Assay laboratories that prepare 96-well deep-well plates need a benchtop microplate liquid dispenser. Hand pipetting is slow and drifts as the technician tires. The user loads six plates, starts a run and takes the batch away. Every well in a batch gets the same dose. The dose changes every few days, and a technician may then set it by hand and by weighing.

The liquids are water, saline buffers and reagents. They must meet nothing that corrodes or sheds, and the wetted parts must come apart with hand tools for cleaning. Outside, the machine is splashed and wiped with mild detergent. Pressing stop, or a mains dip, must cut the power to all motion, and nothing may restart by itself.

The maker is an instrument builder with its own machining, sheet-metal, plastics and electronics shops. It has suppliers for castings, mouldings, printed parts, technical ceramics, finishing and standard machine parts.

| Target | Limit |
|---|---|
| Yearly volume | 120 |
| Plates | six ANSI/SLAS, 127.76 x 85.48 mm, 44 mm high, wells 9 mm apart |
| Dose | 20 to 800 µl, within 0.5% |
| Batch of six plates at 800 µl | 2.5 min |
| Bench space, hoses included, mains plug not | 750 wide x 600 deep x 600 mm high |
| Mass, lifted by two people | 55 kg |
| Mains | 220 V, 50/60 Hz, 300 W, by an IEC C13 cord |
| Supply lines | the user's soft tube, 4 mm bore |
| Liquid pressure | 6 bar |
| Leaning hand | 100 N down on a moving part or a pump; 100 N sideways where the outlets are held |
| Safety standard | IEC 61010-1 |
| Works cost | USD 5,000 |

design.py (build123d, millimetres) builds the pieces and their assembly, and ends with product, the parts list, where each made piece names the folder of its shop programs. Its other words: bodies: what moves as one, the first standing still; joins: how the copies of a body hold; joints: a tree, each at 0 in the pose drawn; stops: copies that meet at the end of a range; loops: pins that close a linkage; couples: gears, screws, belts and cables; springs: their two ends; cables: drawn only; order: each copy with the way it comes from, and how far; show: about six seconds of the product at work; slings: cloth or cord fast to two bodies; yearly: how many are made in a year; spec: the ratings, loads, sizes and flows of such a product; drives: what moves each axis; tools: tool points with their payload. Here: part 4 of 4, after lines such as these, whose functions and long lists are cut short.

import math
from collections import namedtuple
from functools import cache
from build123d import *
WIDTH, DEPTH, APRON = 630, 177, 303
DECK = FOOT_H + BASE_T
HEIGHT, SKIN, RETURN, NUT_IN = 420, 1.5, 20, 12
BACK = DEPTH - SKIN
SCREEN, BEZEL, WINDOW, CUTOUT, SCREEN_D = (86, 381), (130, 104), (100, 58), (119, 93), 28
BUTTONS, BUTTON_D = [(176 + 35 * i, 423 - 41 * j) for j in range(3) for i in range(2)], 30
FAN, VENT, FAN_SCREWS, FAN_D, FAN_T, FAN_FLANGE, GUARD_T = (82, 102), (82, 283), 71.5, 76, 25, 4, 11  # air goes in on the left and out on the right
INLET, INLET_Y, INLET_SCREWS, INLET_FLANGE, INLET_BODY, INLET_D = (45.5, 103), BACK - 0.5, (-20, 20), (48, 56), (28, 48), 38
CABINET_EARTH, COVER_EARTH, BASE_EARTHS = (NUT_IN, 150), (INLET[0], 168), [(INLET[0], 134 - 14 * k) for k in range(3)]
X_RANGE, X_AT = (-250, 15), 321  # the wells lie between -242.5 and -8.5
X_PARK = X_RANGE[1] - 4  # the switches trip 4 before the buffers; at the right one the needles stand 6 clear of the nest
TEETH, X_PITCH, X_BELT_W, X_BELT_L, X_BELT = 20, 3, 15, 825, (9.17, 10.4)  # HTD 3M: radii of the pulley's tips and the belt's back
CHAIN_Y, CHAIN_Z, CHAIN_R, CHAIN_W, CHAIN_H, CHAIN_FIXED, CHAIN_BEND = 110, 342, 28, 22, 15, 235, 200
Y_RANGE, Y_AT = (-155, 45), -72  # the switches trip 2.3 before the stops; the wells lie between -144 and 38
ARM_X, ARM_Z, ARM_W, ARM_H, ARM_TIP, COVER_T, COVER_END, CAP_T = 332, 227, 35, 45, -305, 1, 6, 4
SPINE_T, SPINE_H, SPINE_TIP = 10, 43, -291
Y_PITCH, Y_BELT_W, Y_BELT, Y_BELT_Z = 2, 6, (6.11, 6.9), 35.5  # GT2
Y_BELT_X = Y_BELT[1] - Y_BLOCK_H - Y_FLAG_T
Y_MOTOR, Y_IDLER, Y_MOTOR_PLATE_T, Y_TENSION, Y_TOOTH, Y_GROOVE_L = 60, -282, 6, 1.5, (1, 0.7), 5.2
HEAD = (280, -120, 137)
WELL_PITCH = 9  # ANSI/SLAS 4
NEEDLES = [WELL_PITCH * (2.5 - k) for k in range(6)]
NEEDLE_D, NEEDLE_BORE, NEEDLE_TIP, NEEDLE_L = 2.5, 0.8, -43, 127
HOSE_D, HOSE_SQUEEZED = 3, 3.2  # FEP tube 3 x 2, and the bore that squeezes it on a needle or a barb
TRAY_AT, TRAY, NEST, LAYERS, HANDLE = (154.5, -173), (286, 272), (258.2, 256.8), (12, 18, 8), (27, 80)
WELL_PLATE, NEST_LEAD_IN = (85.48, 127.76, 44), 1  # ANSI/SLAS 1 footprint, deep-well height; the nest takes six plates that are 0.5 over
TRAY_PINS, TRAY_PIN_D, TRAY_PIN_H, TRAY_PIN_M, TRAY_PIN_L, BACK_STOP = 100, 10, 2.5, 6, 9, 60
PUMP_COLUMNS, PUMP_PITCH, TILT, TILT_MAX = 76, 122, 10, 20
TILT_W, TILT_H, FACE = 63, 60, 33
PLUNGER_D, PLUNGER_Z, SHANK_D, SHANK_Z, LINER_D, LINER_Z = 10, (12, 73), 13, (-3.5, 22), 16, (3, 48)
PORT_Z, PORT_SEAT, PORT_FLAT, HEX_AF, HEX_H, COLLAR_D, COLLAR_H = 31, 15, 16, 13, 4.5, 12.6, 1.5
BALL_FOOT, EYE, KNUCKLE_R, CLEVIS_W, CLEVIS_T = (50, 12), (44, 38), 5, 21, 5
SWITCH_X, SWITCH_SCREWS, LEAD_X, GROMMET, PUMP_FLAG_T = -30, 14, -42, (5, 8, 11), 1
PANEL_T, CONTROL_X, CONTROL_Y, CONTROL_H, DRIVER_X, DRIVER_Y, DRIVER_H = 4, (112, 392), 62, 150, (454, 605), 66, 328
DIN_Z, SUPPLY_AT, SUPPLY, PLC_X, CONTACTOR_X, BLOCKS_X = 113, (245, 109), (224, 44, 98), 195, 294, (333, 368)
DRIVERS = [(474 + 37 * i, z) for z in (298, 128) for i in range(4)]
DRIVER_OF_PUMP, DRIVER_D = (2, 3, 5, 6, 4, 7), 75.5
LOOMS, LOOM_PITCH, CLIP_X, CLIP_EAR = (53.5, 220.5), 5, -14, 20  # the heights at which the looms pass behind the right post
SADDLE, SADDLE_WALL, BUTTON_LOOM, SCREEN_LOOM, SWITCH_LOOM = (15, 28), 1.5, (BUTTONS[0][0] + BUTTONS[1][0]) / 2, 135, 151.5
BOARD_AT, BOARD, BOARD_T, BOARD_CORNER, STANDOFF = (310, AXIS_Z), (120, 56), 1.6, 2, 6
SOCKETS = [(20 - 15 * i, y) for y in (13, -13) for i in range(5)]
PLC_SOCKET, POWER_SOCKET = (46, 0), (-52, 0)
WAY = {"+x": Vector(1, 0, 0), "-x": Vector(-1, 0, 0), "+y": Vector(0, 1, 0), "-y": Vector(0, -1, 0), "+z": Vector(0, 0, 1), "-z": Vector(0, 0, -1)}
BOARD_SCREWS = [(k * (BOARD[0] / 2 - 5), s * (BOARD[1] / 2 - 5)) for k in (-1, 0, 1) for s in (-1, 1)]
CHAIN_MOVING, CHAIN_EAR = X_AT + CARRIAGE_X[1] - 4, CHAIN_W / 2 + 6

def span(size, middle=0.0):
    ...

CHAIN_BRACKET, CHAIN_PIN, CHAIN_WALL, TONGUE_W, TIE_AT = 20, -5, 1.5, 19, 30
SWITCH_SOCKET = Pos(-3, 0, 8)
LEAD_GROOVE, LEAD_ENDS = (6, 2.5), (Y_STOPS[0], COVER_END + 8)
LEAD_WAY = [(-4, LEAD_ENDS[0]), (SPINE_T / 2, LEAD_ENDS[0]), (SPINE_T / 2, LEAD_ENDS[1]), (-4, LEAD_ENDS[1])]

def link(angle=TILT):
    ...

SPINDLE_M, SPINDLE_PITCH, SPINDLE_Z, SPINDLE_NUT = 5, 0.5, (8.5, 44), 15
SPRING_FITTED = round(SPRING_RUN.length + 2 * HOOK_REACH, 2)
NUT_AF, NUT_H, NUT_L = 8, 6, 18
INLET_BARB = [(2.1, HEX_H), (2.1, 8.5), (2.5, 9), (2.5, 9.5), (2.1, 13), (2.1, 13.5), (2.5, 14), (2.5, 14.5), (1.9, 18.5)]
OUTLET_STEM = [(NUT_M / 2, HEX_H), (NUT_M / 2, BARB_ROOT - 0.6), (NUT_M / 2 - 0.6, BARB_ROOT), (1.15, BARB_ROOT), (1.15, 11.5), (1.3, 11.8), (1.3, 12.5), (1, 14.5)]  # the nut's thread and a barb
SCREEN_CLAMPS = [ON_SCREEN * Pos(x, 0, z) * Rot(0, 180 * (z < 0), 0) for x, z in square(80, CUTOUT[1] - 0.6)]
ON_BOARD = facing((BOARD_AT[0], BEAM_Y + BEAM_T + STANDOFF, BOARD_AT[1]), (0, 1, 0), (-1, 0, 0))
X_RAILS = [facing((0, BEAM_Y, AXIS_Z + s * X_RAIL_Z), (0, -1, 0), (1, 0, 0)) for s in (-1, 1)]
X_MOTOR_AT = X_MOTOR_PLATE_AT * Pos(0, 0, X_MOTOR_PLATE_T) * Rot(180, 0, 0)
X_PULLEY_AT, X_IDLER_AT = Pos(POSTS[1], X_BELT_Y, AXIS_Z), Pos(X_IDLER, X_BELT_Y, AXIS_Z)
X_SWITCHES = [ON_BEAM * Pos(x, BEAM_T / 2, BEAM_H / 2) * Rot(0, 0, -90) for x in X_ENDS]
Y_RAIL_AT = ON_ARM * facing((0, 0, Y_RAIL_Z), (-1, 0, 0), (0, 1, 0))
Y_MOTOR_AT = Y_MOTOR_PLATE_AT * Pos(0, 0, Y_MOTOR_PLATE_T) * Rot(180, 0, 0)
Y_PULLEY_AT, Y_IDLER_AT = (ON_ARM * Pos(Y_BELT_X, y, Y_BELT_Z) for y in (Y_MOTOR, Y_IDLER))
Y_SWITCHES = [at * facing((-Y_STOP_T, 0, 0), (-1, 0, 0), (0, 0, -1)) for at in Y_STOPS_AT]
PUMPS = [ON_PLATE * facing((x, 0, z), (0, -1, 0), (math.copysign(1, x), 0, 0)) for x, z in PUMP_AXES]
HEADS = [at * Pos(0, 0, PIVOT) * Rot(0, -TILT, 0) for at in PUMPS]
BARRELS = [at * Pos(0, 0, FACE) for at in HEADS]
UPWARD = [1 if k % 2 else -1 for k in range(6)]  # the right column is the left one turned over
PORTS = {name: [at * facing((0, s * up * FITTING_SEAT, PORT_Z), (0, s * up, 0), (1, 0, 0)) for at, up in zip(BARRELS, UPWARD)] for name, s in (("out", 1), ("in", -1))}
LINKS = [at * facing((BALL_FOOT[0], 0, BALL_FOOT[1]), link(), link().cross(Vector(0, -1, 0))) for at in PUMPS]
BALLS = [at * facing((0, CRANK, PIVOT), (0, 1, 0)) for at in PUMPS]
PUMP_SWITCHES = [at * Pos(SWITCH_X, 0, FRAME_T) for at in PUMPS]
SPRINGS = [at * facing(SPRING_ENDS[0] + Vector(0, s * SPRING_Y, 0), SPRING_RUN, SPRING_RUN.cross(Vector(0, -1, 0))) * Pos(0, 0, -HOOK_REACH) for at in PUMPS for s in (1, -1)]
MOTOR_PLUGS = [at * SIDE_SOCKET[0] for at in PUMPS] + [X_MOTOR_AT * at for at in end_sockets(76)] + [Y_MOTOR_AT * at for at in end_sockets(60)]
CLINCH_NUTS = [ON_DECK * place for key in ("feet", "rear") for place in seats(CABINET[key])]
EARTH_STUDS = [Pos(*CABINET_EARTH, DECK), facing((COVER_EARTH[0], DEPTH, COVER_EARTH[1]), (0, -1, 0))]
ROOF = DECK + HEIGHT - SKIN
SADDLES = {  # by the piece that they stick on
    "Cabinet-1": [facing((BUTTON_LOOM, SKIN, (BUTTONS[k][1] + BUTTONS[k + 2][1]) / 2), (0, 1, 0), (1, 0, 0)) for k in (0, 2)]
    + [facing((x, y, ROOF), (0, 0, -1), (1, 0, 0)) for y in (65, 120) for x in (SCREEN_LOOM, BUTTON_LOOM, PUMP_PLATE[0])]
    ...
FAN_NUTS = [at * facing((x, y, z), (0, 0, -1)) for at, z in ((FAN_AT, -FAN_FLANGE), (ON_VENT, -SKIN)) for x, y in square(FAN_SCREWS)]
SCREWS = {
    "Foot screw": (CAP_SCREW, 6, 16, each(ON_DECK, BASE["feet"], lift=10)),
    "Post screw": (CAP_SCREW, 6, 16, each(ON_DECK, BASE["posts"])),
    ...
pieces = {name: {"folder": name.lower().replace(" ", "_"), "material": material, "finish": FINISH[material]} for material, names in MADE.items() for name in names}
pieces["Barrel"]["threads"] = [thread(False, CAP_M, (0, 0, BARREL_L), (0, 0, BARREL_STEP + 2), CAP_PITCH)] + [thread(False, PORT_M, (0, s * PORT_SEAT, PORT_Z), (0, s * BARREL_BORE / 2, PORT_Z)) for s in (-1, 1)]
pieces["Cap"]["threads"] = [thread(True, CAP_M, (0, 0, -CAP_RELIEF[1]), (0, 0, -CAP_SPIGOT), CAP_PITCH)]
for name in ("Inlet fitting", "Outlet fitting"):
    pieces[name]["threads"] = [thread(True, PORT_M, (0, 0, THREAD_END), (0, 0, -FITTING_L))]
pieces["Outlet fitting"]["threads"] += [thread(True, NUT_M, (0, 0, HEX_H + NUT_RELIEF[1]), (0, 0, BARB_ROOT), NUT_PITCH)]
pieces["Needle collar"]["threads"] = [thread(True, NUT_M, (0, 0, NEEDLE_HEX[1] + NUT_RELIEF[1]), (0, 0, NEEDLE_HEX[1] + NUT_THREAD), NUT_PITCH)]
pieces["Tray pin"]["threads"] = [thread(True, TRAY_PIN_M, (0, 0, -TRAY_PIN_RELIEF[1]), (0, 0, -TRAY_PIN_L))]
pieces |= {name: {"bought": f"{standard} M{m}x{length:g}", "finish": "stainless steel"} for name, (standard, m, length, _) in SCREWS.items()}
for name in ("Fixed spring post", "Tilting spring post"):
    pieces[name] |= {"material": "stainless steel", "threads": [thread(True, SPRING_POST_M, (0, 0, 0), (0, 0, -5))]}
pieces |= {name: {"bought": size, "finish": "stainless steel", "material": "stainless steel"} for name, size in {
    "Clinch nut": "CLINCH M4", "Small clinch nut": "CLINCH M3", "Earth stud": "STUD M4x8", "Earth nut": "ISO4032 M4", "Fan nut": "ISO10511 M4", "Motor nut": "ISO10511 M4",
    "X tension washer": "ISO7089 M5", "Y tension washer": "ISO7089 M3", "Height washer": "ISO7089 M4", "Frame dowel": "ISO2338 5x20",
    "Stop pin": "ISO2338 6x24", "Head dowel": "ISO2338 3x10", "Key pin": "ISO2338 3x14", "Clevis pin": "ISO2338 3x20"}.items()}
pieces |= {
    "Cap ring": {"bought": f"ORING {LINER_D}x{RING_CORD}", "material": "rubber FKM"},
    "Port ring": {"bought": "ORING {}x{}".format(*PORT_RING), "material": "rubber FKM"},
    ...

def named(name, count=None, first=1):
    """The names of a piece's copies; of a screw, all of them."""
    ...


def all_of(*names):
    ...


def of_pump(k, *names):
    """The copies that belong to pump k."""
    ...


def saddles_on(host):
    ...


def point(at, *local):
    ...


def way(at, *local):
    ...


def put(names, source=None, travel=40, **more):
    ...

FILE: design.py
def drive_in(name, pump=None, first=None, count=None):
    """The steps that put a kind of screw in, one step for each direction."""
    names, steps = of_pump(pump, name) if pump is not None else named(name, count, first or 1), {}
    for copy in names:
        axis = way(SCREWS[name][3][int(copy.rpartition("-")[2]) - 1], 0, 0, 1)
        steps.setdefault(tuple(round(v, 6) for v in axis), []).append(copy)
    return [put(group, list(axis), SCREWS[name][2] + 4) for axis, group in steps.items()]


def from_behind(copy, at, lift):
    """A small part that is brought in through the cabinet's open back, past its flanges."""
    inward = Vector(WIDTH / 2 - at.position.X, 0, DECK + HEIGHT / 2 - at.position.Z).normalized()
    return put(copy, path=[way(at, 0, 0, 1) * lift, inward * 40, [0, 200, 0]])


bodies = {
    "frame": [],
    "X motor": ["X rotor-1", "X pulley-1", "X pulley screw-1"],
    "X idler": ["X idler-1"],
    "arm": all_of("X carriage", ("X block", 2), "X block screw", "X belt clamp", "X clamp screw", "Left paddle", "Right paddle", "Paddle screw", "X flag", "X flag screw", "Chain mast",
                  ("Small clinch nut", 2, 3), "Mast screw", "Moving chain bracket", ("Chain screw", 2, 3), "Spine", "Spine screw", "Arm cover", "Cover side screw", "Cover tip screw", "Arm cap", "Arm cap screw", "Y rail", "Y rail screw",
                  ("Y stop", 2), ("Y switch", 2), "Y switch screw", "Y motor plate", "Y motor", "Y motor screw", "Y tension screw", ("Y tension washer", 2), "Y idler race", "Y idler screw", "Y belt", ("Motor plug", 2, 9),
                  ("Cable tie", 1, 2)) + saddles_on("Y motor-1"),
    "Y motor": ["Y rotor-1", "Y pulley-1", "Y pulley screw-1"],
    "Y idler": ["Y idler-1"],
    "head": all_of("Y block", "Y carriage", "Y flag", "Y block screw", "Y belt clamp", "Y clamp screw", "Head plate", "Head screw", ("Head dowel", 4),
                   "Drop bar", "Height screw", ("Height washer", 2), "Needle clamp", "Needle clamp screw", "Needle screw", ("Needle", 6), ("Needle sleeve", 6), ("Needle collar", 6), ("Hose nut", 6, 7)),
}
joints = [
    {"name": "X", "type": "slide", "on": "frame", "moves": "arm", "at": point(X_RAILS[1], X_AT, 0, 10), "axis": [1, 0, 0], "range": X_RANGE},
    {"name": "Y", "type": "slide", "on": "arm", "moves": "head", "at": point(Y_RAIL_AT, Y_AT, 0, 5), "axis": [0, 1, 0], "range": Y_RANGE},
    {"name": "X motor", "type": "hinge", "on": "frame", "moves": "X motor", "at": X_MOTOR_AT.position, "axis": [0, 0, 1]},
    {"name": "X idler", "type": "hinge", "on": "frame", "moves": "X idler", "at": X_IDLER_AT.position, "axis": [0, 0, 1]},
    {"name": "Y motor", "type": "hinge", "on": "arm", "moves": "Y motor", "at": Y_MOTOR_AT.position, "axis": [0, 0, 1]},
    {"name": "Y idler", "type": "hinge", "on": "arm", "moves": "Y idler", "at": Y_IDLER_AT.position, "axis": [0, 0, 1]},
]
couples = [
    {"follows": "X motor", "drive": "X", "ratio": 360 / (TEETH * X_PITCH), "between": ["X pulley-1", "X belt clamp-1"], "belt": "X belt-1"},
    {"follows": "X idler", "drive": "X motor", "between": ["X idler-1", "X pulley-1"], "belt": "X belt-1"},
    {"follows": "Y motor", "drive": "Y", "ratio": -360 / (TEETH * Y_PITCH), "between": ["Y pulley-1", "Y belt clamp-1"], "belt": "Y belt-1"},
    {"follows": "Y idler", "drive": "Y motor", "between": ["Y idler-1", "Y pulley-1"], "belt": "Y belt-1"},
]
# The drivers are set to 1 A for X, 0.5 A for Y and 1.4 A for each pump, which leaves 0.4, 0.15 and 0.6 N m.
# Forces at the belts: 0.4 N m on a 19.1 pulley, 0.15 N m on a 12.7 pulley; four fifths of that is rated.
drives = [{"joint": "X", "by": ["X motor-1", "X rotor-1"], "rated": 33, "peak": 42, "speed": 200, "brake": False},
          {"joint": "Y", "by": ["Y motor-1", "Y rotor-1"], "rated": 18, "peak": 23, "speed": 200, "brake": False}]
stops = [{"joint": "X", "at": X_RANGE[k], "between": ["X block-1", f"Buffer-{k + 1}"]} for k in (0, 1)]
stops += [{"joint": "Y", "at": Y_RANGE[k], "between": ["Y block-1", f"Y stop-{k + 1}"]} for k in (0, 1)]
joins = [[nut, "Cabinet-1", "press"] for nut in named("Clinch nut", len(CLINCH_NUTS))]
joins += [[nut, sheet, "press"] for nut, sheet in zip(named("Small clinch nut", 4), 2 * ["Chain tray-1"] + 2 * ["Chain mast-1"])]
joins += [[pin, other, "press"] for pin, sleeve in zip(named("Stop pin", 2), named("Buffer", 2)) for other in ("Beam-1", sleeve)]
joins += [["Earth stud-1", "Cabinet-1", "press"], ["Earth stud-2", "Rear cover-1", "press"], ["Inlet boot-1", "Mains inlet-1", "press"]]
joins += [[copy, "Head plate-1", "press"] for copy in named("Head dowel", 4)]
joins += [[copy, host, "glue"] for host in SADDLES for copy in saddles_on(host)]
joins += [["Cable tie-1", "Fixed chain bracket-1", "tie"], ["Cable tie-2", "Moving chain bracket-1", "tie"], ["Boot tie-1", "Inlet boot-1", "tie"]]
joins += [[copy, "Cabinet-1", "weld"] for copy in all_of(("Bellows guide", 2), "Bellows anchor")]  # spot welds
joins += [[copy, "Base plate-1", "press"] for copy in named("Frame dowel", 2)] + [[copy, "Beam-1", "press"] for copy in named("Frame dowel", 2, 3)]
joins += [[copy, "DIN rail-1", "snap"] for copy in all_of("PLC", "Contactor", ("Terminal block", 2))]
joins += [[copy, "Touchscreen-1", "clamp"] for copy in named("Screen clamp", 4)]
joins += [[f"Needle-{n}", f"Needle sleeve-{n}", "solder"] for n in range(1, 7)]  # cadmium-free silver solder
joins += [[f"Needle collar-{n}", f"Needle-{n}", "solder"] for n in range(1, 7)]
joins += [[copy, "Tray floor-1", "rests"] for copy in named("Well plate", 6)] + [["Tray floor-1", "Base plate-1", "rests"]]
joins += [["Left bellows-1", end, "glue"] for end in ("Cabinet-1", "Left paddle-1")] + [["Right bellows-1", end, "glue"] for end in ("Bellows anchor-1", "Right paddle-1")]
joins += [[plug, motor, "snap"] for plug, motor in zip(named("Motor plug", 10), named("Pump motor", 6) + 2 * ["X motor-1"] + 2 * ["Y motor-1"])]
loops, springs, pump_steps = [], [], []
# A plunger's stroke is twice the crank times the tilt's sine: 12.3 and 0.97 ml a turn at full tilt, 0.49 ml as drawn.
# The micrometer's self-locking screw sets and holds the tilt, in 31 turns of the thimble; its lock is slackened for that.
THIMBLE_RANGE = [round(360 * (link(tilt).length - link().length) / SPINDLE_PITCH) for tilt in (0, TILT_MAX)]
for k, (base, head) in enumerate(zip(PUMPS, HEADS)):
    n, own = k + 1, lambda *names: of_pump(k, *names)
    out, along, hinge, side = way(base, 0, 0, 1), way(head, 0, 0, 1), way(base, 0, 1, 0), way(base, 1, 0, 0)
    bodies |= {
        f"cup {n}": own("Pump rotor", "Cup", "Cup screw", "Bearing ring", "Bearing cover", "Bearing screw", "Pump flag", "Flag screw"),
        f"pump head {n}": own("Tilt frame", "Pivot screw", "Tilting spring post", "Clevis", "Clevis screw", "Clevis pin", "Barrel", "Barrel screw", "Ceramic sleeve", "Cap gasket",
                              "Rod seal", "Cap ring", "Cap", "Inlet fitting", "Outlet fitting", "Hose nut") + [f"Port ring-{n}", f"Port ring-{n + 6}"],
        f"plunger {n}": own("Plunger", "Shank", "Key pin", "Drive pin", "Pin screw"),
        f"ball {n}": own("Bearing ball"), f"thimble {n}": own("Micrometer thimble", "Micrometer lock"), f"micrometer {n}": own("Micrometer sleeve")}
    joints += [
        {"name": f"pump {n}", "type": "hinge", "on": "frame", "moves": f"cup {n}", "at": base.position, "axis": out * UPWARD[k]},
        {"name": f"tilt {n}", "type": "hinge", "on": "frame", "moves": f"pump head {n}", "at": head.position, "axis": -hinge},
        {"name": f"plunger {n}", "type": "turn-slide", "on": f"pump head {n}", "moves": f"plunger {n}", "at": point(head, 0, 0, FACE + 15), "axis": along},
        {"name": f"ball {n}", "type": "slide", "on": f"plunger {n}", "moves": f"ball {n}", "at": BALLS[k].position, "axis": hinge},
        {"name": f"link {n}", "type": "hinge", "on": f"pump head {n}", "moves": f"micrometer {n}", "at": point(head, EYE[0], 0, EYE[1]), "axis": hinge},
        {"name": f"micrometer {n}", "type": "screw", "pitch": SPINDLE_PITCH, "on": f"micrometer {n}", "moves": f"thimble {n}", "at": point(LINKS[k], 0, 0, 27), "axis": way(LINKS[k], 0, 0, -1),
         "range": THIMBLE_RANGE, "holds_by": own("Micrometer lock", "Micrometer foot")}]
    loops += [{"between": [f"ball {n}", f"cup {n}"], "type": "ball", "at": BALLS[k].position, "axis": hinge},
              {"between": [f"thimble {n}", "frame"], "type": "ball", "at": LINKS[k].position, "axis": way(LINKS[k], 0, 0, 1)}]
    drives.append({"joint": f"pump {n}", "by": own("Pump motor", "Pump rotor"), "rated": 0.45, "peak": 0.6, "speed": 1800, "brake": False})
    springs += [{"copy": copy, "from": ["frame", at.position], "to": [f"pump head {n}", point(at, 0, 0, SPRING_FITTED)]} for copy, at in zip(own("Spring"), SPRINGS[2 * k:])]
    joins += [[bush, f"Motor frame-{n}", "press"] for bush in own("Pivot bush")]
    joins += [[*own("Plunger", "Shank"), "glue"], [*own("Key pin", "Shank"), "press"], [*own("Clevis pin", "Clevis"), "press"], [*own("Switch plug", "Pump switch"), "snap"]]
    up = WAY["+z"]
    pump_steps += [
        {"group": f"cup {n}", "steps": [put(own("Cup")), put(own("Bearing ring", "Bearing ball"), hinge, 12), put(own("Bearing cover"), hinge, 10), *drive_in("Bearing screw", k),
                                        put(own("Pump flag"), -out, 10), *drive_in("Flag screw", k)]},
        {"group": f"plunger {n}", "steps": [put(own("Shank")), put(own("Key pin"), way(head, 1, 0, 0), 20), put(own("Plunger"), along, 20), put(own("Drive pin"), hinge, 20), *drive_in("Pin screw", k)]},
        {"group": f"inlet {n}", "steps": [put(own("Inlet fitting")), put(f"Port ring-{n}", up, 5)]},
        {"group": f"outlet {n}", "steps": [put(own("Outlet fitting")), put(f"Port ring-{n + 6}", -up, 5)]},
        {"group": f"barrel {n}", "steps": [put(own("Barrel")), put(own("Rod seal"), along, 60), put(own("Ceramic sleeve"), along, 60), put(f"@inlet {n}", -up, 15), put(f"@outlet {n}", up, 15),
                                           put(own("Hose nut"), up, 15), put(own("Cap ring"), along, 15), put(own("Cap gasket"), along, 15), put(own("Cap"), along, 15)]},
        {"group": f"pump {n}", "steps": [
            put(own("Motor frame")), *[put(bush, path=[hinge * s * 8, out * 30]) for bush, s in zip(own("Pivot bush"), (-1, 1))],
            put(own("Pump motor", "Pump rotor"), -out, 30), *drive_in("Pump motor screw", k), put(own("Motor nut"), -out, 55), put(own("Motor plug"), side, 10),
            put(own("Pump switch"), out, 50), *drive_in("Pump switch screw", k), put(own("Switch plug"), -side, 20),
            put(f"@cup {n}", out, 50), *drive_in("Cup screw", k), put(f"@plunger {n}", path=[hinge * -7.5, out * 30]), put(own("Tilt frame"), along, 95), *[put(pivot, hinge * s, 12) for pivot, s in zip(own("Pivot screw"), (1, -1))],
            *drive_in("Fixed spring post", k), *drive_in("Tilting spring post", k), put(own("Spring"), side, 30), put(own("Micrometer foot", "Micrometer sleeve", "Micrometer thimble"), out, 90),
            put(own("Clevis"), along, 20), *drive_in("Clevis screw", k), put(own("Clevis pin"), hinge, 25), *drive_in("Micrometer lock", k),
            put(f"@barrel {n}", along, 50), *drive_in("Barrel screw", k)]}]

order = [
    put("Base plate-1"), put(named("Foot", 4), "-z"), *drive_in("Foot screw"), put(named("Frame dowel", 2), "-z", 25),
    {"group": "controls", "steps": [put("Control panel-1"), put("DIN rail-1", "+y"), *drive_in("DIN rail screw"), put("Power supply-1", "-y"), *drive_in("Supply screw"),
                                    put(all_of("PLC", "Contactor", ("Terminal block", 2)), "+y", 20)]},
    put("@controls", "+z"), *drive_in("Panel screw", count=2),
    {"group": "drivers", "steps": [put("Driver panel-1"), put(all_of(("Axis driver", 2), ("Pump driver", 6)), "+y"), *drive_in("Driver screw")]},
    put("@drivers", "+z"), *drive_in("Panel screw", first=3, count=2),
    put(named("Toothed washer", 3, 3), "+z", 15), put(named("Earth lug", 3, 3), "+z", 15), *drive_in("Earth screw"),
    put("Inlet bracket-1", "+z"), *drive_in("Inlet bracket screw"), put("Mains inlet-1", "+y", 45), *drive_in("Inlet screw"), put("Inlet boot-1", "-y", 40), put("Boot tie-1", in_place="tied"),
    put(named("Post", 2), "+z"), *drive_in("Post screw"),
    {"group": "X idler", "steps": [put("Idler block-1"), put(["X idler-1", "X idler race-1"], "+z"), *drive_in("X idler screw")]},
    {"group": "beam", "steps": [
        put("Beam-1"), put(named("Frame dowel", 2, 3), "+y", 15), put(named("X rail", 2), "-y"), *drive_in("X rail screw"), put(named("X block", 2), "+x", 100),
        put(named("Stop pin", 2), "-y", 30), put(named("Buffer", 2), "-y", 30),
        put("@X idler", "-y"), *drive_in("Idler block screw"), put(named("X switch", 2), "+z"), *drive_in("X switch screw"),
        put(named("Standoff", len(BOARD_SCREWS)), "+y", 10), put("Sensor board-1", "+y"), *drive_in("Board screw"), put(saddles_on("Beam-1"), "+y")]},
    put("@beam", "-y"), *drive_in("Beam screw"),
    {"group": "X drive", "steps": [put(["X motor-1", "X rotor-1"]), put("X pulley-1", "-z", 25), *drive_in("X pulley screw"), put("X motor plate-1", "-z", 40), *drive_in("X motor screw")]},
    put("@X drive", path=[[0, 0, 0.5], [0, -25, 0], [0, 0, 120]]), put(named("X tension washer", 2), "+z", 90), *drive_in("X tension screw"), put("X belt-1", in_place="wound"),
    {"group": "arm", "steps": [
        put("Spine-1"), put("Y rail-1", "-x"), *drive_in("Y rail screw"), put("Y block-1", "+y", 100), put(named("Y stop", 2), "-x"), put(named("Y switch", 2), "-x"), *drive_in("Y switch screw"),
        put("Arm cap-1", "-y"), *drive_in("Arm cap screw"), put(["Y idler-1", "Y idler race-1"], "+z"), *drive_in("Y idler screw"),
        put("X carriage-1", "+y"), *drive_in("Spine screw"), put("X flag-1", "+z", 10), *drive_in("X flag screw")]},

    put("@arm", "-y"), *drive_in("X block screw"), put("X belt clamp-1", path=[[0, 1, 0], [-40, 0, 0], [0, 0, 30], [0, -100, 0]]), *drive_in("X clamp screw"),
    {"group": "Y drive", "steps": [put(["Y motor-1", "Y rotor-1"]), put("Y pulley-1", "-z", 25), *drive_in("Y pulley screw"), put("Y motor plate-1", "-z", 30), *drive_in("Y motor screw"),
                                   put(saddles_on("Y motor-1"), "-x")]},
    put("@Y drive", "+z"), put(named("Y tension washer", 2), "+z", 70), *drive_in("Y tension screw"), put("Y belt-1", in_place="wound"),
    put("Left paddle-1", "-x"), put("Right paddle-1", "+x", 10), *drive_in("Paddle screw"),
    {"group": "mast", "steps": [put("Chain mast-1"), put(named("Small clinch nut", 2, 3), "-z", 120)]}, put("@mast", "+z", 60), *drive_in("Mast screw"),
    {"group": "chain tray", "steps": [put("Chain tray-1"), put(named("Small clinch nut", 2), "-z", 45)]}, put("@chain tray", "+z"), *drive_in("Chain tray screw"),
    put(all_of("Drag chain", "Fixed chain bracket", "Moving chain bracket"), path=[[0, 0, 3], [-110, 0, 0], [0, 0, 100]]), *drive_in("Chain screw"), put(named("Cable tie", 2), in_place="tied"),
    put(named("Motor plug", 4, 7), "+z", 10), *pump_steps,
    {"group": "cabinet", "steps": [
        put("Cabinet-1"), *[from_behind(f"Clinch nut-{n}", at, 25) for n, at in enumerate(CLINCH_NUTS, 1)],
        put(named("Bellows guide", 2), path=[[0, 30, 0], [25, 0, 0], [0, 160, 0]]), put("Bellows anchor-1", "+y", 200),
        put("Earth stud-1", "-z", 15), *[from_behind(copy, EARTH_STUDS[0], 25) for copy in ("Toothed washer-1", "Earth lug-1", "Earth nut-1")], put(["Touchscreen-1", "Touchscreen glass-1"], "-y"),
        *[put(copy, path=[way(at, 0, 0, 1) * 5, [0, 30, 0], [0, 0, -25], [0, 160, 0]]) for copy, at in zip(named("Screen clamp", 4), SCREEN_CLAMPS)],
        *[from_behind(copy, at, 30) for copy, at in zip(named("Screen screw"), SCREWS["Screen screw"][3])],
        put(all_of("Stop button", "Power button", ("Push button", 4)), "-y"), put(named("Button nut", 6), "+y"), put("Fan-1", "+x"), put("Fan guard-1", "-x"), *drive_in("Fan screw"),
        *[put(copy, path=[[9, 0, 0], [0, 0, math.copysign(12, at.position.Z - FAN[1])], [25, 0, 0], [0, 150, 0]]) for copy, at in zip(named("Fan nut", 4), FAN_NUTS)],
        put("Pump plate-1", path=[[0, 25, 0], [-40, 0, 0], [0, 0, -15], [0, 170, 0]]), *drive_in("Plate screw"), put(named("Grommet", 6), "-y", 15),
        put("Fan guard-2", "+x"), *drive_in("Vent screw"), *[put(copy, path=[[-30, 0, 0], [0, 150, 0]]) for copy in named("Fan nut", 4, 5)], put(saddles_on("Pump plate-1"), "+y", 200),
        *[put(copy, path=[way(at, 0, 0, 1) * 5, [0, 200, 0]]) for copy, at in zip(saddles_on("Cabinet-1"), SADDLES["Cabinet-1"])],
        put(["Left bellows-1", "Right bellows-1"], in_place="threaded")]},
    put("@cabinet", "-y", 500), *drive_in("Cabinet screw"),
    put("Y flag-1", "-x"), put("Y carriage-1", "-x"), *drive_in("Y block screw"), put("Y belt clamp-1", "+z"), *drive_in("Y clamp screw"),
    # The cover's rear end goes into the cabinet's slot first, and its front end then swings down behind the cap.
    put("Arm cover-1", turn={"at": [ARM_X, COVER_END, ARM_Z], "axis": [-1, 0, 0], "angle": 9}, path=[[0, -15, 0], [0, 0, 60]]), *drive_in("Cover side screw"), *drive_in("Cover tip screw"),
    *[step for k in range(6) for step in (put(f"@pump {k + 1}", "-y", 70), *drive_in("Pump screw", k))],
    put(named("Cable clip", 2), "+y", 20), *drive_in("Clip screw"),
    {"group": "rear", "steps": [put("Rear cover-1"), put("Earth stud-2", "+y", 15), *[put(copy, "-y", 15) for copy in ("Toothed washer-2", "Earth lug-2", "Earth nut-2")]]},
    put("@rear", "+y", 45), *drive_in("Rear screw"),
    *[{"group": f"needle {n}", "steps": [put(f"Needle-{n}"), put(f"Needle sleeve-{n}", "+z", 95), put(f"Needle collar-{n}", "+z", 25), put(f"Hose nut-{n + 6}", "+z", 25)]} for n in range(1, 7)],
    {"group": "head plate", "steps": [put("Head plate-1"), put(named("Head dowel", 2), "+x", 15), put(named("Head dowel", 2, 3), "-x", 15)]},
    {"group": "needle head", "steps": [put("Needle clamp-1"), *[put(f"@needle {n}", "+z", 70) for n in range(1, 7)], *drive_in("Needle screw"), put("Drop bar-1", "+x"),
                                       *drive_in("Needle clamp screw"), put("@head plate", "+x"), put(named("Height washer", 2), "-x", 15), *drive_in("Height screw")]},
    put(named("Tray pin", 2), "+z", 25), put("Tray guide-1", "+z", 20), *drive_in("Guide screw"),
    put("@needle head", "-x"), *drive_in("Head screw"),
    {"group": "tray", "steps": [put("Tray floor-1"), put("Tray wall-1", "+z"), put("Tray rim-1", "+z"), *drive_in("Tray screw"), *[put(copy, "+z", 50) for copy in named("Well plate", 6)]]},
    put("@tray", path=[[0, 0, TRAY_PIN_H + 0.2], [0, -300, 0]]),
]


def cable(d, finish, *corners, body="frame"):
    """A cable along straight runs with round corners; a name among the corners changes the body that carries it."""
    stations = []
    for corner in corners:
        body, stations = (corner, stations) if isinstance(corner, str) else (body, stations + [(body, Vector(corner))])
    runs = [(b - a).normalized() for (_, a), (_, b) in zip(stations, stations[1:])]
    through = [[*stations[0], runs[0]]]
    for (on, corner), before, after in zip(stations[1:], runs, runs[1:]):
        half, radius = math.radians(before.get_angle(after)) / 2, 3.2 * d
        if half < 0.01:
            through.append([on, corner, after])
            continue
        middle = corner + (after - before).normalized() * radius * (1 / math.cos(half) - 1)
        through += [[on, corner - before * radius * math.tan(half), before], [on, middle, (before + after).normalized()], [on, corner + after * radius * math.tan(half), after]]
    through.append([*stations[-1], runs[-1]])
    return {"d": d, "finish": finish, "through": [[on, [round(v, 2) for v in at], [round(v, 4) for v in heading]] for on, at, heading in through]}


def cores(d, colours, beside, *corners, body="frame"):
    """Single wires side by side; their ends stay on the faces where the middle one ends."""
    places, wires = [k for k, corner in enumerate(corners) if not isinstance(corner, str)], []
    ends = {a: (Vector(corners[b]) - Vector(corners[a])).normalized() for a, b in (places[:2], places[:-3:-1])}
    for n, colour in enumerate(colours):
        shift, moved = Vector(beside) * 1.05 * d * (n - (len(colours) - 1) / 2), list(corners)
        for k in places:
            moved[k] = Vector(corners[k]) + shift - (ends[k] * shift.dot(ends[k]) if k in ends else Vector())
        wires.append(cable(d, f"{colour} plastic", *moved, body=body))
    return wires


def hose(k, arch):
    """The FEP hose, good for 30 bar, between the outlet of pump k, where the nut clamps it on the barb, and the needle, where another clamps it on the end."""
    start, end = point(PORTS["out"][k], 0, 0, OUTLET_STEM[-1][1]), Vector(HEAD) + Vector(0, NEEDLES[k], NEEDLE_TIP + NEEDLE_L)
    places = [start, point(PORTS["out"][k], 0, 0, HEX_H + NUT_L + 2), *map(Vector, arch), Vector(end.X, end.Y, ARM_Z + ARM_H), end]
    bows = [((b - a).normalized() + (c - b).normalized()).normalized() for a, b, c in zip(places[1:], places[2:], places[3:-1])]
    carriers = [f"pump head {k + 1}"] * 3 + ["frame"] * 2 + ["head"] * (len(arch) - 1)
    return {"d": HOSE_D, "finish": "clear", "through": [list(station) for station in zip(carriers, places, [WAY["+z"]] * 2 + bows + [WAY["-z"]] * 2)]}


# The hoses, 650 to 720 long, bow forward by as much as they need to reach the far corner over the arm
HOSE_ARCHES = [
    [(471, -119, 500), (418, -154, 525), (368, -185, 531), (303, -211, 524), (243, -216, 499), (246, -186, 420), (255, -161, 386), (271, -121, 335)],
    [(543, -117, 458), (514, -143, 499), (466, -162, 529), (405, -165, 535), (318, -181, 515), (269, -181, 476), (259, -156, 410), (272, -133, 351)],
    [(461, -134, 373), (425, -176, 387), (398, -214, 394), (357, -268, 405), (301, -285, 412), (254, -250, 408), (256, -179, 363), (274, -136, 322)],
    [(526, -130, 318), (480, -174, 345), (432, -217, 362), (379, -257, 374), (317, -285, 391), (256, -261, 407), (252, -201, 370), (272, -155, 328)],
    [(460, -129, 252), (419, -162, 269), (373, -203, 283), (333, -243, 312), (294, -274, 356), (261, -253, 402), (256, -202, 367), (270, -165, 328)],
    [(525, -129, 200), (475, -170, 234), (424, -204, 246), (375, -236, 263), (319, -274, 317), (287, -271, 375), (267, -225, 397), (267, -179, 334)]]
PLUGS, SUPPLY_Y, PLC_FACE, BLOCK_FACE = DRIVER_Y + DRIVER_D, CONTROL_Y - PANEL_T - SUPPLY[1] / 2, CONTROL_Y + 70, CONTROL_Y + 55
PLC_TOP, UNIT_TOP, UNIT_BOTTOM, CHAIN_TOP = DIN_Z + 45, DIN_Z + 40, DIN_Z - 40, CHAIN_Z + 2 * CHAIN_R
CONTROL, MOTORS = BLOCKS_X
BLACK, GREY, SENSOR = "black rubber", "grey plastic", ("brown", "black", "blue")
LAYER = {"coil": 140, "button": 145, "row 1": 151, "row 2": 153.5, "lead": 157, "power": 163, "signal": 170}  # each loom's depth behind the panel


def to_driver(k, plug, layer, track):
    """Along a track at that height to driver k's column, and up or down to its plug."""
    dx, dz = {"signal": (-3.5, 30), "encoder": (3.5, 7), "motor": (3.5, -15), "power": (3.5, -35)}[plug]
    x, z = DRIVERS[k][0] + dx, DRIVERS[k][1] + dz
    return [(x, layer, track), (x, layer, z), (x, PLUGS, z)]


def to_board(k, track, aside=7.5):
    """Down from a track to a switch's socket; the wires of the lower row pass between those of the upper."""
    at = point(ON_BOARD, *SOCKETS[k], BOARD_T)
    x, layer = (at.X, LAYER["row 1"]) if k < 5 else (at.X - aside, LAYER["row 2"])
    return [(x, layer, track), (x, layer, at.Z)] + [(at.X, layer, at.Z)] * (k >= 5) + [at]


def to_top(x, layer, z, y, top):
    """Forward under the beam, and down into a unit on the DIN rail."""
    return [(x, layer, z), (x, y, z), (x, y, top)]


def through_chain(offset, out):
    """From above the Y motor through the drag chain, to x = out."""
    y, cut = CHAIN_Y + offset, CHAIN_R * math.tan(math.pi / 8)
    return [(378 + offset, Y_MOTOR - offset, CHAIN_TOP), (378 + offset, y, CHAIN_TOP), (CHAIN_MOVING - CHAIN_BRACKET, y, CHAIN_TOP), "frame", (CHAIN_BEND - cut, y, CHAIN_TOP),
            (CHAIN_BEND - CHAIN_R, y, CHAIN_Z + CHAIN_R + cut), (CHAIN_BEND - CHAIN_R, y, CHAIN_Z + CHAIN_R - cut), (CHAIN_BEND - cut, y, CHAIN_Z), (out, y, CHAIN_Z)]


# Mains: 220 V, 1.4 A at most, from the fused and switched inlet, under its boot, by the supply's own sheathed 3-core cord. Earth goes to the base, and from there to cabinet and rear cover,
# each wire at a point of its own; the cover's has a loop, so that the cover can be laid down.
# 24 V control rail, 1.5 A, from the supply to block 1, fused at 2 A a way: PLC (which feeds the touchscreen), fan, sensor board (0.3 A) and the contactor's coil.
# 24 V motor rail, 6.5 A at most with the drivers as set, from the supply through the contactor to block 2, fused at 5 A a way, and by 2 x 0.75 mm2 to each of the eight drivers.
# The coil's circuit: block 1, the stop button (the first of the six; it latches open), the reset button (the second) in parallel with the contactor's first auxiliary contact, the coil, 0 V.
# A stop or a mains dip drops the contactor and cuts every driver, and it stays out until reset is pressed. Nothing then moves until home or start is pressed.
# Of the PLC's 24 inputs 17 are used: ten switches, the other four buttons, the contactor's second auxiliary contact, and the alarms of the two axis drivers.
# Each driver takes pulse, direction and enable from the PLC by an 8-core cable; its last pair brings an axis driver's alarm back, which halts both axes and all pumps.
# Each driver feeds its motor by 4 x 0.5 mm2. The X and Y encoders go to their drivers.
# The ten optical switches, three wires each, plug into the sensor board, whose 12-core cable goes to the PLC. Y motor, encoder and switches run in the drag chain, tied at both its ends.
# A pump's switch is unplugged from the front, and its motor's lead has a loop of 100, so that it is unplugged once the pump is drawn out.
# The touchscreen has a serial cable to the PLC. There are no brakes.
cables = [hose(k, arch) for k, arch in enumerate(HOSE_ARCHES)]
TABS, LUG, ON_LUGS = INLET_Y - INLET_D, 4, DECK + 3
cables += [
    cable(7, BLACK, (INLET[0], TABS, INLET[1] + 0.5), (INLET[0], SUPPLY_Y, INLET[1] + 0.5), (SUPPLY_AT[0] - SUPPLY[0] / 2, SUPPLY_Y, INLET[1] + 0.5)),
    cable(2.6, "yellow plastic", (INLET[0], TABS, INLET[1] - 5.5), (INLET[0], 88, INLET[1] - 5.5), (INLET[0], 88, ON_LUGS), (INLET[0], BASE_EARTHS[2][1] - LUG, ON_LUGS)),
    cable(2.6, "yellow plastic", (INLET[0] - LUG, BASE_EARTHS[0][1], ON_LUGS), (NUT_IN, BASE_EARTHS[0][1], ON_LUGS), (NUT_IN, CABINET_EARTH[1] - LUG, ON_LUGS)),
    cable(2.6, "yellow plastic", (INLET[0] + LUG, BASE_EARTHS[1][1], ON_LUGS), (65, BASE_EARTHS[1][1], ON_LUGS), (65, BASE_EARTHS[1][1], 165), (65, 142, 165), (65, 142, 55), (65, 164, 55),
          (65, 164, 142), (INLET[0], BACK - 1.7, 152), (INLET[0], BACK - 1.7, COVER_EARTH[1] - LUG))]
for k, (colour, y, x) in enumerate((("red", 84, CONTROL - 6), ("blue", 92, CONTROL + 6), ("red", 100, CONTACTOR_X), ("blue", 96, MOTORS + 6))):
    z, turn, low = SUPPLY_AT[1] - 10 + 8 * k, 404 + 4 * k, DECK + 14 + 4 * k
    cables.append(cable(3, f"{colour} plastic", (SUPPLY_AT[0] + SUPPLY[0] / 2, SUPPLY_Y, z), (turn, SUPPLY_Y, z), (turn, y, z), (turn, y, low), (x, y, low), (x, y, UNIT_BOTTOM)))
BOARD_POWER, BOARD_SIGNALS = (point(ON_BOARD, *socket, BOARD_T) for socket in (POWER_SOCKET, PLC_SOCKET))
cables += [
    cable(3, "red plastic", (CONTACTOR_X, 90, UNIT_TOP), (CONTACTOR_X, 90, 173), (MOTORS - 6, 90, 173), (MOTORS - 6, 90, UNIT_TOP)),
    cable(1.6, "blue plastic", (CONTACTOR_X + 10, 76, UNIT_TOP), (CONTACTOR_X + 10, 76, 163), (CONTROL - 4, 76, 163), (CONTROL - 4, 76, UNIT_TOP)),
    *cores(1.6, ("red", "white"), (0, 1, 0), (CONTACTOR_X - 12, 96, UNIT_TOP), (CONTACTOR_X - 12, 96, 168), (PLC_X + 58, 96, 168), (PLC_X + 58, 96, PLC_TOP)),
    cable(3, GREY, (PLC_X + 68, 82, PLC_TOP), (PLC_X + 68, 82, 177), (CONTROL + 4, 82, 177), (CONTROL + 4, 82, UNIT_TOP)),
    *cores(1.6, ("red", "black"), (1, 1, 0), (FAN_T - 0.5, FAN[0] + 18, FAN[1] + 40), (FAN_T - 0.5, FAN[0] + 18, 182), (CONTROL - 6, FAN[0] + 18, 182), (CONTROL - 6, FAN[0] + 18, UNIT_TOP)),
    cable(3, GREY, BOARD_POWER, (BOARD_POWER.X, LAYER["lead"], BOARD_POWER.Z), (BOARD_POWER.X, LAYER["lead"], 168), *to_top(CONTROL + 8, LAYER["lead"], 168, 100, UNIT_TOP)),
    cable(5, GREY, BOARD_SIGNALS, (BOARD_SIGNALS.X, LAYER["power"], BOARD_SIGNALS.Z), *to_top(BOARD_SIGNALS.X, LAYER["power"], 175, 108, PLC_TOP))]
UNDER_ROOF = ROOF - 13
cables += [cable(4, GREY, (x, SCREEN_D, 395), (x, 44, 395), (x, 44, UNDER_ROOF), (x, LAYER["button"], UNDER_ROOF), *to_top(x, LAYER["button"], 173, 112, PLC_TOP))
           for x in span(8, SCREEN_LOOM)]
HOLD_IN, HOLD_OUT, COIL = CONTACTOR_X - 9, CONTACTOR_X - 1, CONTACTOR_X + 11
STOP_AND_RESET = (CONTROL - 10, HOLD_IN - 1, HOLD_IN + 1, COIL + 1)
cables.append(cable(1.6, "red plastic", (HOLD_OUT, 110, UNIT_TOP), (HOLD_OUT, 110, 163), (COIL - 1, 110, 163), (COIL - 1, 110, UNIT_TOP)))
for k, (x, z) in enumerate(BUTTONS):
    side = math.copysign(1, x - BUTTON_LOOM)
    lane = BUTTON_LOOM + side * (4.5 - 1.8 * (k // 2))
    for core, colour in enumerate(("red", "white")):
        n, step = 2 * k + core, 1.8 * core
        y, top, layer = BUTTON_D - 4 + step, UNDER_ROOF - step, LAYER["coil" if k < 2 else "button"] - step
        end = [(lane, layer, 180 + 2 * n), *to_top(STOP_AND_RESET[n], layer, 180 + 2 * n, 110, UNIT_TOP)] if k < 2 else to_top(lane, layer, 171 + step, 112 - step, PLC_TOP)
        cables.append(cable(1.6, f"{colour} plastic", (x - side * 4.5, y, z), (lane, y, z), (lane, y, top), (lane, layer, top), *end))
for k in range(len(DRIVERS)):
    column, upper = k % 4, k < 4
    track, z, slot_x = LOOMS[upper] + LOOM_PITCH * (1.5 - column), DIN_Z + (20 if upper else -20), 8 * (column - 1.5) * (1 if upper else -1)
    for plug, x, face, finish in (("signal", PLC_X + 45 + slot_x, PLC_FACE, GREY), ("power", MOTORS + slot_x, BLOCK_FACE, BLACK)):
        cables.append(cable(4, finish, (x, face, z), (x, LAYER[plug], z), (x, LAYER[plug], track), *to_driver(k, plug, LAYER[plug], track)))
for k, (base, track) in enumerate(zip(PUMPS, (None, 375, 207, None, 193, 199))):
    plug, turn, socket = point(MOTOR_PLUGS[k], 0, 0, 5), point(MOTOR_PLUGS[k], 0, 0, 18), PUMP_SWITCHES[k] * SWITCH_SOCKET
    loop = [turn + Vector(0, y, z) for y, z in ((0, -50), (28, -50), (28, 0))]
    back, riser, high = [(turn.X, LAYER["lead"], z) for z in (turn.Z, track) if z], 14 + 4 * k, 446 - 4 * k
    cables.append(cable(4, BLACK, plug, turn, *loop, *back, *to_driver(DRIVER_OF_PUMP[k], "motor", LAYER["lead"], back[-1][2])))
    down_to, lead = to_board((0, 1, 2, 3, 4, 9)[k], high), point(socket, LEAD_X - SWITCH_X - SWITCH_SOCKET.position.X, 0, 0)
    cables += cores(1.1, SENSOR, (1, 0, 1), point(socket, -3, 0, 0), lead, (lead.X, riser, lead.Z), (lead.X, riser, high), (lead.X, down_to[0][1], high), *down_to)
for n, (plug, layer, offset, out) in enumerate((("motor", LAYER["power"], 7.2, 262), ("encoder", LAYER["lead"], 3.1, 270))):
    x_plug, y_plug = (point(MOTOR_PLUGS[k + n], 0, 0, 5) for k in (6, 8))
    cables += [cable(4, BLACK, x_plug, (x_plug.X, x_plug.Y, 369), (x_plug.X, layer, 369), *to_driver(0, plug, layer, 369)),
               cable(4, BLACK, y_plug, (y_plug.X, y_plug.Y, 358), (y_plug.X, Y_MOTOR - offset, CHAIN_TOP), *through_chain(offset, out), (out, layer, CHAIN_Z), (out, layer, 381),
                     *to_driver(1, plug, layer, 381), body="arm")]
FAR, HOME = (point(at, -3, 0, 6) for at in X_SWITCHES)
cables += cores(1.1, SENSOR, (1, 0, 1), FAR, (FAR.X, LAYER["row 2"], FAR.Z), *to_board(5, FAR.Z))
cables += cores(1.1, SENSOR, (1, 0, 1), HOME, *to_board(8, HOME.Z, 9))
FAR, HOME = (point(at, -3, 0, 6) for at in Y_SWITCHES)
IN_BELT, IN_GROOVE = ARM_X + Y_BELT_X + 1, ARM_Z + SPINE_H - LEAD_GROOVE[1] / 2
ALONG_SPINE = [(IN_BELT, FAR.Y, IN_GROOVE), *[(ARM_X + x, y, IN_GROOVE) for x, y in LEAD_WAY[1:3]], (294, LEAD_ENDS[1], IN_GROOVE), (294, 28, IN_GROOVE)]
for k, offset, x, start in ((6, -3, 294, [FAR, FAR + Vector(0, 0, 3), (IN_BELT, FAR.Y, 262), *ALONG_SPINE]),
                            (7, -7, 289, [HOME, HOME + Vector(0, 0, 5), (HOME.X, 24, 255), (289, 24, 255)])):
    down_to = to_board(k, CHAIN_Z)
    cables += cores(1.1, SENSOR, (1, 1, 0), *start, (x, start[-1][1], 288), (x, Y_MOTOR - offset, 310), (x, Y_MOTOR - offset, CHAIN_TOP), *through_chain(offset, down_to[0][0]), *down_to, body="arm")

# The head steps along a row of wells, and each pump turns once for a dose. Then it parks beside the plates, and the tray can be lifted off.
# The pumps are homed and primed only with the tray off, over a dish on the bare deck.
FIRST_WELL = (TRAY_AT[0] + WELL_PLATE[0] + 3.5 * WELL_PITCH - HEAD[0], TRAY_AT[1] + WELL_PLATE[1] / 2 + 3 * WELL_PITCH - HEAD[1])
dose = lambda turns: {"move": {f"{joint} {n}": angle for n in range(1, 7) for joint, angle in (("pump", 360 * turns), ("micrometer", 0))}, "seconds": 0.6, "steady": True}
show = [{"move": {"X": FIRST_WELL[0], "Y": FIRST_WELL[1]}, "seconds": 0.5}, dose(1), {"move": {"X": FIRST_WELL[0] - WELL_PITCH}, "seconds": 0.3}, dose(2),
        {"move": {"X": FIRST_WELL[0] - 2 * WELL_PLATE[0] - 7 * WELL_PITCH, "Y": FIRST_WELL[1] - WELL_PLATE[1] - 6 * WELL_PITCH}, "seconds": 1.5}, dose(3),
        {"move": {"Y": FIRST_WELL[1] - WELL_PLATE[1]}, "seconds": 0.5}, dose(4), {"move": {"X": X_PARK, "Y": 0}, "seconds": 1.3}]

# Pump 2 draws through its lower port and, half a turn later, pushes through its upper one.
CHAMBER = point(BARRELS[1], 0, 0, LINER_Z[1] - 1)
flows = [{"of": "water", "bar": 6, "in": point(PORTS["in"][1], 0, 0, INLET_BARB[-1][1] - 1), "out": CHAMBER, "open": {"pump 2": 180}, "shut": {"pump 2": 0}, "bore": 1},
         {"of": "water", "bar": 6, "in": CHAMBER, "out": point(PORTS["out"][1], 0, 0, OUTLET_STEM[-1][1] - 1), "open": {"pump 2": 0}, "shut": {"pump 2": 180}, "bore": 1}]

# A hand leans on the arm's tip, on the needle clamp or on a pump's cap; a pump holds 6 bar.
loads = [{"on": "Arm cap-1", "newtons": 100, "way": [0, 0, -1]}, {"on": "Needle clamp-1", "newtons": 100, "way": [1, 0, 0]},
         {"on": "Cap-2", "newtons": 100, "way": [0, 0, -1]}, {"in": "Barrel-2", "bar": 6}]

product = {
    "name": "Six-pump valveless microplate dispenser",
    "yearly": 120,
    "pieces": pieces, "bodies": bodies, "joins": joins, "joints": joints, "stops": stops, "loops": loops, "couples": couples, "drives": drives, "springs": springs,
    "slings": [[copy, "frame", "arm"] for copy in ("Left bellows-1", "Right bellows-1", "Drag chain-1")],
    "tools": [{"on": "Needle clamp-1", "at": [HEAD[0], HEAD[1], HEAD[2] + NEEDLE_TIP], "payload_kg": 0.3}],
    "cables": cables, "order": order, "show": show,
    "spec": {"size": [640, 485, 455], "grams": 44000, "volts": 220, "watts": 300, "flows": flows, "loads": loads},
}
